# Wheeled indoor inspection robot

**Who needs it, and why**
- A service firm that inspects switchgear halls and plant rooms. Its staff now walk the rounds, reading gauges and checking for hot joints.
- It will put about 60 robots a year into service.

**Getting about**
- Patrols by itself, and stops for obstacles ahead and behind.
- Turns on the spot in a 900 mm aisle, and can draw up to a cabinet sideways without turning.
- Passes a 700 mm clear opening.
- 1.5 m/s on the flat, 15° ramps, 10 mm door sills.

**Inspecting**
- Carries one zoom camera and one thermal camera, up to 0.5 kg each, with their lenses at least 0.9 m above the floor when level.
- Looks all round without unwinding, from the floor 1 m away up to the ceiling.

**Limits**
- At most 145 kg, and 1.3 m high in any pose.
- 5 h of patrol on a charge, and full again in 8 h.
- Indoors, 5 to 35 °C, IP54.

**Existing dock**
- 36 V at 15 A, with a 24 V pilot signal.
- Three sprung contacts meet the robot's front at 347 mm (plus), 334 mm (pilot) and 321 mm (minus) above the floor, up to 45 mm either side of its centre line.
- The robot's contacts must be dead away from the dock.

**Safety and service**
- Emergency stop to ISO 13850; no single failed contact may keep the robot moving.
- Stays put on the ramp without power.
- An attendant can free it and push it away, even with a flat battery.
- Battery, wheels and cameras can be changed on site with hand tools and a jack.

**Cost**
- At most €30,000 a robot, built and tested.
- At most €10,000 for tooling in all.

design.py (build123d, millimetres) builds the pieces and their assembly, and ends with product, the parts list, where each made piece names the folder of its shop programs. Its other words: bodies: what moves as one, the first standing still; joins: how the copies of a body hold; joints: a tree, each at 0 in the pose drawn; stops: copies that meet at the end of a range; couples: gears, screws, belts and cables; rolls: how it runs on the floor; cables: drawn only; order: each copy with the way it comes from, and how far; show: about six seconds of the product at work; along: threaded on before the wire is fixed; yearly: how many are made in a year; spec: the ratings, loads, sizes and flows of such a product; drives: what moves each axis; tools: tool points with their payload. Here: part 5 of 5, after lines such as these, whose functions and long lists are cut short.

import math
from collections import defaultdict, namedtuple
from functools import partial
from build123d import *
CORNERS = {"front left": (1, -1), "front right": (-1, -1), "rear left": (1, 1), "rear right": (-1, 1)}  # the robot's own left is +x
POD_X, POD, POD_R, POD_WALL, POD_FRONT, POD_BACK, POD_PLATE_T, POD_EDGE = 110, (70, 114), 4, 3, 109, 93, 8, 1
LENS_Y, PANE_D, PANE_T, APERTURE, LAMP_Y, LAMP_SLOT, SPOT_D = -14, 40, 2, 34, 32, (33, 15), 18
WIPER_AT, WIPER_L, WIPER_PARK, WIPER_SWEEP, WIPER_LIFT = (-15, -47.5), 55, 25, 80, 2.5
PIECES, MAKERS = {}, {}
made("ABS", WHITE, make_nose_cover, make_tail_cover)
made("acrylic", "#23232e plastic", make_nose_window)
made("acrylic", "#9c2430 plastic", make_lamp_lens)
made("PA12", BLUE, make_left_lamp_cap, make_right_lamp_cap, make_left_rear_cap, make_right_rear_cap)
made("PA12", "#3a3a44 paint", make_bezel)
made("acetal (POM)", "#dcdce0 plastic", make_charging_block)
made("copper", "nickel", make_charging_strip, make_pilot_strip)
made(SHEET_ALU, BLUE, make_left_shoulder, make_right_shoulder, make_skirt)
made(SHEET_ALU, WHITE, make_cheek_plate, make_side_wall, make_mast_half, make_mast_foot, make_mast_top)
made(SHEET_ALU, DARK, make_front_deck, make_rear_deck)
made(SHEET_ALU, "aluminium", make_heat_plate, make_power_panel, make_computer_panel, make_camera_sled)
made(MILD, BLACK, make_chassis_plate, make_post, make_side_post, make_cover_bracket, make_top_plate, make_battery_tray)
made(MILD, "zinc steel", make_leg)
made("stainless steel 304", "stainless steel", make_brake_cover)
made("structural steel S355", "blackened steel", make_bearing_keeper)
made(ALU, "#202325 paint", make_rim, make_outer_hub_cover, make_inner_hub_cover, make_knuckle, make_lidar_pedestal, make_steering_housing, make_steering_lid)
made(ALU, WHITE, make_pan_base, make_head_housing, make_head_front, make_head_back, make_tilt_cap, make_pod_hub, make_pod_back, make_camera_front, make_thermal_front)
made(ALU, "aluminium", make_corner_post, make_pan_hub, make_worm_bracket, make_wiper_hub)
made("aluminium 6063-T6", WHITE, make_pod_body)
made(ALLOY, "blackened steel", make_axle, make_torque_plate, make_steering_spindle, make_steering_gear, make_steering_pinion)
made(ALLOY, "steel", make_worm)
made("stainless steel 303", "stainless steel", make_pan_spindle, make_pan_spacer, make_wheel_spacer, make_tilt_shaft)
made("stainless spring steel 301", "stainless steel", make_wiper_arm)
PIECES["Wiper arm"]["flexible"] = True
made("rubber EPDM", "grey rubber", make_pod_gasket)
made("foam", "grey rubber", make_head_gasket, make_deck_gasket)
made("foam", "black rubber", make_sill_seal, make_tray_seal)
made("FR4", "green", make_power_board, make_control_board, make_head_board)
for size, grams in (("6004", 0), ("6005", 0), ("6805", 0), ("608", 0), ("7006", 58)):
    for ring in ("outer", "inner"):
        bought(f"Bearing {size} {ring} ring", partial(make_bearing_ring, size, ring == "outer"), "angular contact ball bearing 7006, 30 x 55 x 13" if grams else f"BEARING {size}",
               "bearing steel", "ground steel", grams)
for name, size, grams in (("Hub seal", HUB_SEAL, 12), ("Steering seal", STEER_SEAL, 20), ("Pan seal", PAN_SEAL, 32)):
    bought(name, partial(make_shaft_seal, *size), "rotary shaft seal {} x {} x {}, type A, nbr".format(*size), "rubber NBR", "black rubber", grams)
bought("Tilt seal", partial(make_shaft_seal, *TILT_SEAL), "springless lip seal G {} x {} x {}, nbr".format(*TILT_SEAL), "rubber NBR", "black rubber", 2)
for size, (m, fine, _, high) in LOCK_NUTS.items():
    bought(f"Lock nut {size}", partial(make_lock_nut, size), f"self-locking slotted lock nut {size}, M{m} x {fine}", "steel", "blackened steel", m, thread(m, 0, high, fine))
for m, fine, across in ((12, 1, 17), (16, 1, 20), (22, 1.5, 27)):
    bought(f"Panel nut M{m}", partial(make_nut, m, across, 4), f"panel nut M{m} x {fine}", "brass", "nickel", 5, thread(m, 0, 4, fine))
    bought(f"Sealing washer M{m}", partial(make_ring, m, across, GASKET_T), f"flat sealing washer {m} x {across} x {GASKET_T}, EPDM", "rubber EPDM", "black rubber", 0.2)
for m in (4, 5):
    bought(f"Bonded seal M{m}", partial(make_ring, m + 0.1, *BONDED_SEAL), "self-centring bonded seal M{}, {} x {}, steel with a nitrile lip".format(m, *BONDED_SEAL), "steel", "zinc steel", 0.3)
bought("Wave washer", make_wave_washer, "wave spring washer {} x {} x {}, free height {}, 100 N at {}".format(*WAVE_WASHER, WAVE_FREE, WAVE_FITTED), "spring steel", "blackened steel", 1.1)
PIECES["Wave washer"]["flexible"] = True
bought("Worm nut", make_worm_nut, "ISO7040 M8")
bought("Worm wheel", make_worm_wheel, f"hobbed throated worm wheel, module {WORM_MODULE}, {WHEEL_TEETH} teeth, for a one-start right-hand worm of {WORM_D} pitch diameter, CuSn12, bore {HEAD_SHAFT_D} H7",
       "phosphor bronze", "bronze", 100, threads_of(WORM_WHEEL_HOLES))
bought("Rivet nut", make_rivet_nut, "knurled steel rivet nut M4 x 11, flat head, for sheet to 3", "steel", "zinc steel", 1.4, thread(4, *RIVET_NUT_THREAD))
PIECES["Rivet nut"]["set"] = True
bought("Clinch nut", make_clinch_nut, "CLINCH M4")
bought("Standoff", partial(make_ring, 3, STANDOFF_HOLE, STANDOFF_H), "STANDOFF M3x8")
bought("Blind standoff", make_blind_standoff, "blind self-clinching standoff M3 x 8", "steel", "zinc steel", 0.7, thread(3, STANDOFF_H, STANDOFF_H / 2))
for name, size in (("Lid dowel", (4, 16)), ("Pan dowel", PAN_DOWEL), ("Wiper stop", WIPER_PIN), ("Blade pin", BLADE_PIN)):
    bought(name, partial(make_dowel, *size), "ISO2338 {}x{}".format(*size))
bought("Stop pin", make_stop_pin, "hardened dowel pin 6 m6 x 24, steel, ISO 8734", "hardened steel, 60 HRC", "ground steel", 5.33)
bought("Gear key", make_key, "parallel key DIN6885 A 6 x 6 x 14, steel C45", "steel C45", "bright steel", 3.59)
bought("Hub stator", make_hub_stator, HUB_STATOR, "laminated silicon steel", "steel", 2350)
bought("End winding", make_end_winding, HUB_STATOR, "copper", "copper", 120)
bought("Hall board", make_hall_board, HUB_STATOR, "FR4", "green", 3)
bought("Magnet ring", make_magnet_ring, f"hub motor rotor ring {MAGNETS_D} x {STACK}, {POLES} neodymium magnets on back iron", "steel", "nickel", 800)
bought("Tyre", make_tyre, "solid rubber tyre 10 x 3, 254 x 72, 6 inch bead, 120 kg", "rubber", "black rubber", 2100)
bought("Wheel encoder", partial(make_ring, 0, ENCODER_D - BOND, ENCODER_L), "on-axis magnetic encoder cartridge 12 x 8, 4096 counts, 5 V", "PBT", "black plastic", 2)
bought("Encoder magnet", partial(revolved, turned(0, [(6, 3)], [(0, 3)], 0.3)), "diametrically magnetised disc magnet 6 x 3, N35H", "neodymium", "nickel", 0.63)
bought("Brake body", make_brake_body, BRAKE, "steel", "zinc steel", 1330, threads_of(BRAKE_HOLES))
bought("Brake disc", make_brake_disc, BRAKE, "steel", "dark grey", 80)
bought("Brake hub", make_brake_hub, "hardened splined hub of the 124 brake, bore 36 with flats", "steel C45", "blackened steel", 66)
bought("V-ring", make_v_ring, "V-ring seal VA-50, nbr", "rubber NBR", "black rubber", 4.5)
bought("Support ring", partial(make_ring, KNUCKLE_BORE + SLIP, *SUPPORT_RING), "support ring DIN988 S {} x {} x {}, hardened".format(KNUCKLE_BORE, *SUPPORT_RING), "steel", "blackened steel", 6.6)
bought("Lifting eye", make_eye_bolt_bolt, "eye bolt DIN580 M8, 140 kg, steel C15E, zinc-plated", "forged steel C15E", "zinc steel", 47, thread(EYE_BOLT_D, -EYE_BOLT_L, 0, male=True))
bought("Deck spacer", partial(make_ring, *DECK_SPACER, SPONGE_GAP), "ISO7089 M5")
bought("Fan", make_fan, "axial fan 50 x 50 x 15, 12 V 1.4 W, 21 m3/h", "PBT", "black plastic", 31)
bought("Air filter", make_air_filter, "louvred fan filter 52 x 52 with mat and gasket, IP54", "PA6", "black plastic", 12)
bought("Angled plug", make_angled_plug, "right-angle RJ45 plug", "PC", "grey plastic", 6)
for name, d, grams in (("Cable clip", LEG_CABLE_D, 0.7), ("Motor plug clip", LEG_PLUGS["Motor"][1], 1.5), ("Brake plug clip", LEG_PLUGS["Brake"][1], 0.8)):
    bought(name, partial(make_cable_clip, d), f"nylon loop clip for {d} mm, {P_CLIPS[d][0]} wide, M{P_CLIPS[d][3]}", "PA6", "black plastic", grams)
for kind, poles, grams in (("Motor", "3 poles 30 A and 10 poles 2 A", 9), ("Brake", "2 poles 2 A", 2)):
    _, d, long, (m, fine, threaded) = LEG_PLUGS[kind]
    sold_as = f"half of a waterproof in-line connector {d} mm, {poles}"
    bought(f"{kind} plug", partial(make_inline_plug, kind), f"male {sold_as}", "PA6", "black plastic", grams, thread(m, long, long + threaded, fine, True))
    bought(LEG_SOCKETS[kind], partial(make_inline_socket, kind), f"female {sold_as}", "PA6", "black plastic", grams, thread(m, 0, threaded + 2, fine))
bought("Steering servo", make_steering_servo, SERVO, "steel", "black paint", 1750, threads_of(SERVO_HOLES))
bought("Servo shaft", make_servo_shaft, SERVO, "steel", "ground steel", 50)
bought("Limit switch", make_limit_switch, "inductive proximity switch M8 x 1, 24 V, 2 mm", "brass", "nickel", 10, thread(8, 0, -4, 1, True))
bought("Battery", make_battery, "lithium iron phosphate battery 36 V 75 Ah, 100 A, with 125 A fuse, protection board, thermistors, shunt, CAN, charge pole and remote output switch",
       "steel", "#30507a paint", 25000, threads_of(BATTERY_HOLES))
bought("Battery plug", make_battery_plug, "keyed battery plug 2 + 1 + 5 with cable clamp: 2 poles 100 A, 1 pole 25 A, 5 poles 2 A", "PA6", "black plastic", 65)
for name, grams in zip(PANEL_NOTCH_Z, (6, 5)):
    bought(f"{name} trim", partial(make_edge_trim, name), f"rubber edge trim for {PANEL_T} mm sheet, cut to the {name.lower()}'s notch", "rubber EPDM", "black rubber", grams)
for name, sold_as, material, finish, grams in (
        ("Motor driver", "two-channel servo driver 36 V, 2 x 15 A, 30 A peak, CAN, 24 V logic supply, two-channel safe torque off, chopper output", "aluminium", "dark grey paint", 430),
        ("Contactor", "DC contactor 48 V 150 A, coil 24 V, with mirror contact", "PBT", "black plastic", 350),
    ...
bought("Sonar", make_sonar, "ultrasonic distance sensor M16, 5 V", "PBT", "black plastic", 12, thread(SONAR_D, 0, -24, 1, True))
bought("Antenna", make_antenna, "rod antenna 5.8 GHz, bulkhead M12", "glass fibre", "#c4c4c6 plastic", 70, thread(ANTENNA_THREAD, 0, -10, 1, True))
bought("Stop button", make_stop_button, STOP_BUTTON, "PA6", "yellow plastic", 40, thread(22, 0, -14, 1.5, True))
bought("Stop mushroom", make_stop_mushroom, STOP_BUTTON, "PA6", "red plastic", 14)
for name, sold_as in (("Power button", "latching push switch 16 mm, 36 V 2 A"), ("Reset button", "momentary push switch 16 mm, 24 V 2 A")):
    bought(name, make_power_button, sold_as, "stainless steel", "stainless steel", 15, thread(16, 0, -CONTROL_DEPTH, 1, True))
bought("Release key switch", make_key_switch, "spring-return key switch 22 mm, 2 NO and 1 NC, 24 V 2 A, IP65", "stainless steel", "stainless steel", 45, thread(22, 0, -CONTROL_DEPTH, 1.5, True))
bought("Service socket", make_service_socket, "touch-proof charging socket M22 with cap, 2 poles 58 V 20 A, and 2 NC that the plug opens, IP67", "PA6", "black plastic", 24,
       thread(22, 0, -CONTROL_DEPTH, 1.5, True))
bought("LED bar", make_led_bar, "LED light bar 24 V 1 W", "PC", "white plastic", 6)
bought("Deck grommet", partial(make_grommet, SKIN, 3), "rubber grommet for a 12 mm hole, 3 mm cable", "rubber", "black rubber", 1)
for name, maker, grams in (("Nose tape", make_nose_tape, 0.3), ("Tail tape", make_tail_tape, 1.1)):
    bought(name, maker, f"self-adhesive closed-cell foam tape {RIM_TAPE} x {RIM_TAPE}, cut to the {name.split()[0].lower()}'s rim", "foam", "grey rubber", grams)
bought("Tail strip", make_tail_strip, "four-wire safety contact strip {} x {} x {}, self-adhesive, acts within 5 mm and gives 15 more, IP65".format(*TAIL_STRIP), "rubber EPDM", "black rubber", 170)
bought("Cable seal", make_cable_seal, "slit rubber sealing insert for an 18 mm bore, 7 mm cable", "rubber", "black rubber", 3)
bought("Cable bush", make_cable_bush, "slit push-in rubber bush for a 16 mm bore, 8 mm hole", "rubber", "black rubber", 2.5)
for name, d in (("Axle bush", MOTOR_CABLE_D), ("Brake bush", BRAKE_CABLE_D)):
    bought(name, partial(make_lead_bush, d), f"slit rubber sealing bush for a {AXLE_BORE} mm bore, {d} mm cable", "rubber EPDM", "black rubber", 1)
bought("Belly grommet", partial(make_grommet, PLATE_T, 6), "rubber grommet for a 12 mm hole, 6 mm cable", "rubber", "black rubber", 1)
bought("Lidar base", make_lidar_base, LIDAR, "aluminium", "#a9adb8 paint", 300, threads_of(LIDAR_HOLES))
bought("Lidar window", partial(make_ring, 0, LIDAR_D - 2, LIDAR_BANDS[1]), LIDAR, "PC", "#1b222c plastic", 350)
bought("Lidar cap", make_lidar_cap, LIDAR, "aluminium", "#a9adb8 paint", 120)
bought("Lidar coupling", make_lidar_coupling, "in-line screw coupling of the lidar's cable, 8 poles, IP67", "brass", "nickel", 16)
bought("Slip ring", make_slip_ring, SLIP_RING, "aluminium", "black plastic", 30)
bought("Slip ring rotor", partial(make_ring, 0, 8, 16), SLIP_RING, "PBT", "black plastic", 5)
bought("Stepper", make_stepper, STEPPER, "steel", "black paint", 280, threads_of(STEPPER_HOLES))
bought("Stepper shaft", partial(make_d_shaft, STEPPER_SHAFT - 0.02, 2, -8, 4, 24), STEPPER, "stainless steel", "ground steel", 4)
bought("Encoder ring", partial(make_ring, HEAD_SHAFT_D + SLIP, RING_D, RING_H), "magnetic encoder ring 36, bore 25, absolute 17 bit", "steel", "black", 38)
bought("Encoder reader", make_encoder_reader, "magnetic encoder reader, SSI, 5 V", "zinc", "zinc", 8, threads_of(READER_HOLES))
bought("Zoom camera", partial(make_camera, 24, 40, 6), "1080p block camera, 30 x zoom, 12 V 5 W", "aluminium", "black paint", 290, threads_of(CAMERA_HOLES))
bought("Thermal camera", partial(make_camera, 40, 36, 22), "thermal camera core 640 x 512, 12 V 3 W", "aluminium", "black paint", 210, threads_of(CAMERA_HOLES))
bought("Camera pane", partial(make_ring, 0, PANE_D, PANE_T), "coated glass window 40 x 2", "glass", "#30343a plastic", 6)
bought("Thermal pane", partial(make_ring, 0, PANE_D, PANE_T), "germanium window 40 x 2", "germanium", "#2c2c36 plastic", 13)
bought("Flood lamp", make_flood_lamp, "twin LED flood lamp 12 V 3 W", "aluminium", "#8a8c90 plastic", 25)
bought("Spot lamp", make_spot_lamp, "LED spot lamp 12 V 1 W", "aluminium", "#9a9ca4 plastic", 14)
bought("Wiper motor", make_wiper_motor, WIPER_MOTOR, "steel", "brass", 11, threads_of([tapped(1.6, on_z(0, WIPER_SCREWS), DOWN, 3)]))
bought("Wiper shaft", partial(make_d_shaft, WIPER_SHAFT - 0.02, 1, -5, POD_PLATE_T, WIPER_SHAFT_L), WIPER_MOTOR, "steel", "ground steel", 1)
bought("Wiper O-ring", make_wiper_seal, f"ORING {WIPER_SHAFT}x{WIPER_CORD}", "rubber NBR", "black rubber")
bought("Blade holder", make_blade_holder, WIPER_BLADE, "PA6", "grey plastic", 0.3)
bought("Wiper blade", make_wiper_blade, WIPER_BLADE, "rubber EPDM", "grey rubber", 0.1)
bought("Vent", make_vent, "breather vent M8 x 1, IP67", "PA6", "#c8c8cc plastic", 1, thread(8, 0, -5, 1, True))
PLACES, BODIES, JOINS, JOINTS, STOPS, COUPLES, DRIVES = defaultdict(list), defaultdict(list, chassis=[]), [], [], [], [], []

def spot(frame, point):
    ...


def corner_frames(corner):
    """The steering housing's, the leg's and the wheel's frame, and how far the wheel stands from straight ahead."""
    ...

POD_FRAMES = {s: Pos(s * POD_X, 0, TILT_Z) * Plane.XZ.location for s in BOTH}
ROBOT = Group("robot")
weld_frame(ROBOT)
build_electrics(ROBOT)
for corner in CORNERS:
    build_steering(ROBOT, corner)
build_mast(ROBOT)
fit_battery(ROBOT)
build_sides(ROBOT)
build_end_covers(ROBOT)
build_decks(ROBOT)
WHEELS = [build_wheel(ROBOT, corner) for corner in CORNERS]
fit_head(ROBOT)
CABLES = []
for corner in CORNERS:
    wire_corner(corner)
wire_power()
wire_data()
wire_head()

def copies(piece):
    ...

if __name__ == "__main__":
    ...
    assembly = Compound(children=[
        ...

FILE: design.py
        *copies("Converter 12 V"),  # Converter 12 V
        *copies("Inertial unit"),  # Inertial unit
        *copies("Nose socket"),  # Nose socket
        *copies("Precharger"),  # Precharger
        *copies("Fuse block"),  # Fuse block
        *copies("Brake resistor"),  # Brake resistor
        *copies("Fan"),  # Fan
        *copies("Cap screw M4x20"),  # Cap screw M4x20
        *copies("Air filter"),  # Air filter
        *copies("Black button screw M4x12"),  # Black button screw M4x12
        *copies("Steering housing"),  # Steering housing
        *copies("Bearing 7006 outer ring"),  # Bearing 7006 outer ring
        *copies("Bearing 7006 inner ring"),  # Bearing 7006 inner ring
        *copies("Steering seal"),  # Steering seal
        *copies("Lid dowel"),  # Lid dowel
        *copies("Black cap screw M6x16"),  # Black cap screw M6x16
        *copies("Steering spindle"),  # Steering spindle
        *copies("Gear key"),  # Gear key
        *copies("Steering gear"),  # Steering gear
        *copies("Lock nut KM5"),  # Lock nut KM5
        *copies("Stop pin"),  # Stop pin
        *copies("Steering lid"),  # Steering lid
        *copies("Steering servo"),  # Steering servo
        *copies("Servo shaft"),  # Servo shaft
        *copies("Countersunk screw M5x16"),  # Countersunk screw M5x16
        *copies("Steering pinion"),  # Steering pinion
        *copies("Set screw M4x6"),  # Set screw M4x6
        *copies("Limit switch"),  # Limit switch
        *copies("Cap screw M5x16"),  # Cap screw M5x16
        *copies("Cable seal"),  # Cable seal
        *copies("Cable bush"),  # Cable bush
        *copies("Leg"),  # Leg
        *copies("Countersunk screw M8x25"),  # Countersunk screw M8x25
        *copies("Cable clip"),  # Cable clip
        *copies("Mast foot"),  # Mast foot
        *copies("Mast half"),  # Mast half
        *copies("Mast top"),  # Mast top
        *copies("Pan base"),  # Pan base
        *copies("White button screw M6x16"),  # White button screw M6x16
        *copies("Pan seal"),  # Pan seal
        *copies("Pan dowel"),  # Pan dowel
        *copies("Cap screw M8x16"),  # Cap screw M8x16
        *copies("Battery tray"),  # Battery tray
        *copies("Battery"),  # Battery
        *copies("Black button screw M6x12"),  # Black button screw M6x12
        *copies("Black button screw M6x8"),  # Black button screw M6x8
        *copies("Battery plug"),  # Battery plug
        *copies("Side wall"),  # Side wall
        *copies("Skirt"),  # Skirt
        *copies("Blue countersunk screw M4x12"),  # Blue countersunk screw M4x12
        *copies("Left shoulder"),  # Left shoulder
        *copies("Left lamp cap"),  # Left lamp cap
        *copies("Left rear cap"),  # Left rear cap
        *copies("Lamp lens"),  # Lamp lens
        *copies("LED bar"),  # LED bar
        *copies("Sealing washer M12"),  # Sealing washer M12
        *copies("Antenna"),  # Antenna
        *copies("Panel nut M12"),  # Panel nut M12
        *copies("Right shoulder"),  # Right shoulder
        *copies("Right lamp cap"),  # Right lamp cap
        *copies("Right rear cap"),  # Right rear cap
        *copies("Nose cover"),  # Nose cover
        *copies("Sealing washer M16"),  # Sealing washer M16
        *copies("Sonar"),  # Sonar
        *copies("Panel nut M16"),  # Panel nut M16
        *copies("Nose window"),  # Nose window
        *copies("Cheek plate"),  # Cheek plate
        *copies("Charging block"),  # Charging block
        *copies("Charging strip"),  # Charging strip
        *copies("Pilot strip"),  # Pilot strip
        *copies("Cap screw M3x8"),  # Cap screw M3x8
        *copies("Bezel"),  # Bezel
        *copies("Button screw M3x16"),  # Button screw M3x16
        *copies("Nose tape"),  # Nose tape
        *copies("Tail cover"),  # Tail cover
        *copies("Tail tape"),  # Tail tape
        *copies("Tail strip"),  # Tail strip
        *copies("Deck gasket"),  # Deck gasket
        *copies("Deck spacer"),  # Deck spacer
        *copies("Lidar pedestal"),  # Lidar pedestal
        *copies("Lidar base"),  # Lidar base
        *copies("Lidar window"),  # Lidar window
        *copies("Lidar cap"),  # Lidar cap
        *copies("Front deck"),  # Front deck
        *copies("Deck grommet"),  # Deck grommet
        *copies("Lidar coupling"),  # Lidar coupling
        *copies("Rear deck"),  # Rear deck
        *copies("Sealing washer M22"),  # Sealing washer M22
        *copies("Stop button"),  # Stop button
        *copies("Stop mushroom"),  # Stop mushroom
        *copies("Panel nut M22"),  # Panel nut M22
        *copies("Power button"),  # Power button
        *copies("Reset button"),  # Reset button
        *copies("Release key switch"),  # Release key switch
        *copies("Service socket"),  # Service socket
        *copies("Lifting eye"),  # Lifting eye
        *copies("Axle"),  # Axle
        *copies("Hub stator"),  # Hub stator
        *copies("End winding"),  # End winding
        *copies("Hall board"),  # Hall board
        *copies("Wheel encoder"),  # Wheel encoder
        *copies("Axle bush"),  # Axle bush
        *copies("Inner hub cover"),  # Inner hub cover
        *copies("Hub seal"),  # Hub seal
        *copies("Bearing 6005 outer ring"),  # Bearing 6005 outer ring
        *copies("Bearing 6005 inner ring"),  # Bearing 6005 inner ring
        *copies("V-ring"),  # V-ring
        *copies("Brake hub"),  # Brake hub
        *copies("Rim"),  # Rim
        *copies("Magnet ring"),  # Magnet ring
        *copies("Tyre"),  # Tyre
        *copies("Button screw M4x14"),  # Button screw M4x14
        *copies("Outer hub cover"),  # Outer hub cover
        *copies("Encoder magnet"),  # Encoder magnet
        *copies("Bearing 6004 outer ring"),  # Bearing 6004 outer ring
        *copies("Bearing 6004 inner ring"),  # Bearing 6004 inner ring
        *copies("Knuckle"),  # Knuckle
        *copies("Brake body"),  # Brake body
        *copies("Brake disc"),  # Brake disc
        *copies("Black cap screw M4x12"),  # Black cap screw M4x12
        *copies("Brake cover"),  # Brake cover
        *copies("Button screw M3x8"),  # Button screw M3x8
        *copies("Brake bush"),  # Brake bush
        *copies("Support ring"),  # Support ring
        *copies("Torque plate"),  # Torque plate
        *copies("Black cap screw M5x16"),  # Black cap screw M5x16
        *copies("Lock nut KM4"),  # Lock nut KM4
        *copies("Motor plug"),  # Motor plug
        *copies("Motor plug clip"),  # Motor plug clip
        *copies("Black button screw M5x12"),  # Black button screw M5x12
        *copies("Brake plug"),  # Brake plug
        *copies("Brake plug clip"),  # Brake plug clip
        *copies("Black cap screw M8x20"),  # Black cap screw M8x20
        *copies("Leg socket"),  # Leg socket
        *copies("Brake socket"),  # Brake socket
        *copies("Head housing"),  # Head housing
        *copies("Tilt shaft"),  # Tilt shaft
        *copies("Encoder ring"),  # Encoder ring
        *copies("Worm wheel"),  # Worm wheel
        *copies("Set screw M5x5"),  # Set screw M5x5
        *copies("Wheel spacer"),  # Wheel spacer
        *copies("Bearing 6805 outer ring"),  # Bearing 6805 outer ring
        *copies("Bearing 6805 inner ring"),  # Bearing 6805 inner ring
        *copies("Tilt cap"),  # Tilt cap
        *copies("Tilt seal"),  # Tilt seal
        *copies("Countersunk screw M3x12"),  # Countersunk screw M3x12
        *copies("Wave washer"),  # Wave washer
        *copies("Stepper"),  # Stepper
        *copies("Stepper shaft"),  # Stepper shaft
        *copies("Worm"),  # Worm
        *copies("Set screw M3x3"),  # Set screw M3x3
        *copies("Worm bracket"),  # Worm bracket
        *copies("Bearing 608 outer ring"),  # Bearing 608 outer ring
        *copies("Bearing 608 inner ring"),  # Bearing 608 inner ring
        *copies("Encoder reader"),  # Encoder reader
        *copies("Cap screw M2x16"),  # Cap screw M2x16
        *copies("Worm nut"),  # Worm nut
        *copies("Bearing keeper"),  # Bearing keeper
        *copies("Bonded seal M4"),  # Bonded seal M4
        *copies("White button screw M4x10"),  # White button screw M4x10
        *copies("Pan hub"),  # Pan hub
        *copies("Pan spacer"),  # Pan spacer
        *copies("Pan spindle"),  # Pan spindle
        *copies("Slip ring"),  # Slip ring
        *copies("Slip ring rotor"),  # Slip ring rotor
        *copies("Set screw M3x10"),  # Set screw M3x10
        *copies("Cap screw M3x10"),  # Cap screw M3x10
        *copies("Button screw M4x10"),  # Button screw M4x10
        *copies("Camera sled"),  # Camera sled
        *copies("Thermal camera"),  # Thermal camera
        *copies("Pod body"),  # Pod body
        *copies("Pod hub"),  # Pod hub
        *copies("Countersunk screw M4x16"),  # Countersunk screw M4x16
        *copies("Vent"),  # Vent
        *copies("Pod gasket"),  # Pod gasket
        *copies("Thermal front"),  # Thermal front
        *copies("Thermal pane"),  # Thermal pane
        *copies("Spot lamp"),  # Spot lamp
        *copies("White countersunk screw M3x16"),  # White countersunk screw M3x16
        *copies("Pod back"),  # Pod back
        *copies("Set screw M4x12"),  # Set screw M4x12
        *copies("Zoom camera"),  # Zoom camera
        *copies("Camera front"),  # Camera front
        *copies("Camera pane"),  # Camera pane
        *copies("Flood lamp"),  # Flood lamp
        *copies("Wiper O-ring"),  # Wiper O-ring
        *copies("Wiper motor"),  # Wiper motor
        *copies("Wiper shaft"),  # Wiper shaft
        *copies("Cap screw M1.6x6"),  # Cap screw M1.6x6
        *copies("Wiper stop"),  # Wiper stop
        *copies("Wiper hub"),  # Wiper hub
        *copies("Wiper arm"),  # Wiper arm
        *copies("Cap screw M1.6x4"),  # Cap screw M1.6x4
        *copies("Blade holder"),  # Blade holder
        *copies("Blade pin"),  # Blade pin
        *copies("Set screw M2x3"),  # Set screw M2x3
        *copies("Wiper blade"),  # Wiper blade
        *copies("Head back"),  # Head back
        *copies("Blind standoff"),  # Blind standoff
        *copies("Head board"),  # Head board
        *copies("Head gasket"),  # Head gasket
        *copies("Head front"),  # Head front
        *copies("White button screw M3x10"),  # White button screw M3x10
        *copies("Bonded seal M5"),  # Bonded seal M5
        *copies("Cap screw M5x25"),  # Cap screw M5x25
    ])

STRAIGHT = {f"{corner} steering": -corner_frames(corner)[3] for corner in CORNERS}
product = {
    "name": "Wheeled indoor inspection robot",
    "yearly": 60,
    "pieces": PIECES,
    "bodies": BODIES,
    "joins": JOINS,  # every screw has a locking and sealing patch on its thread
    "joints": JOINTS,
    "stops": STOPS,
    "couples": COUPLES,
    "drives": DRIVES,
    "tools": [{"on": f"{kind} front-1", "at": spot(POD_FRAMES[s], (0, LENS_Y, POD_FRONT + POD_PLATE_T)), "payload_kg": 0.5} for kind, s in (("Camera", -1), ("Thermal", 1))],
    "cables": CABLES,
    "order": ROBOT.steps,
    "rolls": {"along": [0, -1, 0], "wheels": WHEELS},  # once the wheels are steered straight; it also runs sideways and turns on the spot
    "show": [{"move": STRAIGHT, "seconds": 0.8},
             {"move": {"roll": 450}, "seconds": 1.5},
             {"move": {"pan": 90, "tilt": 45}, "seconds": 1.5},
             {"move": {"pan": 0, "tilt": -45, "wiper": WIPER_SWEEP}, "seconds": 2},
             {"move": {"tilt": 0, "wiper": 0, **dict.fromkeys(STRAIGHT, 0)}, "seconds": 1.2}],
    # IP54 also takes a non-setting sealant that isn't drawn: under lamp caps and bezel, in the laps and corners of side walls and tray, and on the screwed flanges
    "spec": {"grams": 118000, "volts": 36, "ip": 54, "run_hours": 5},
}
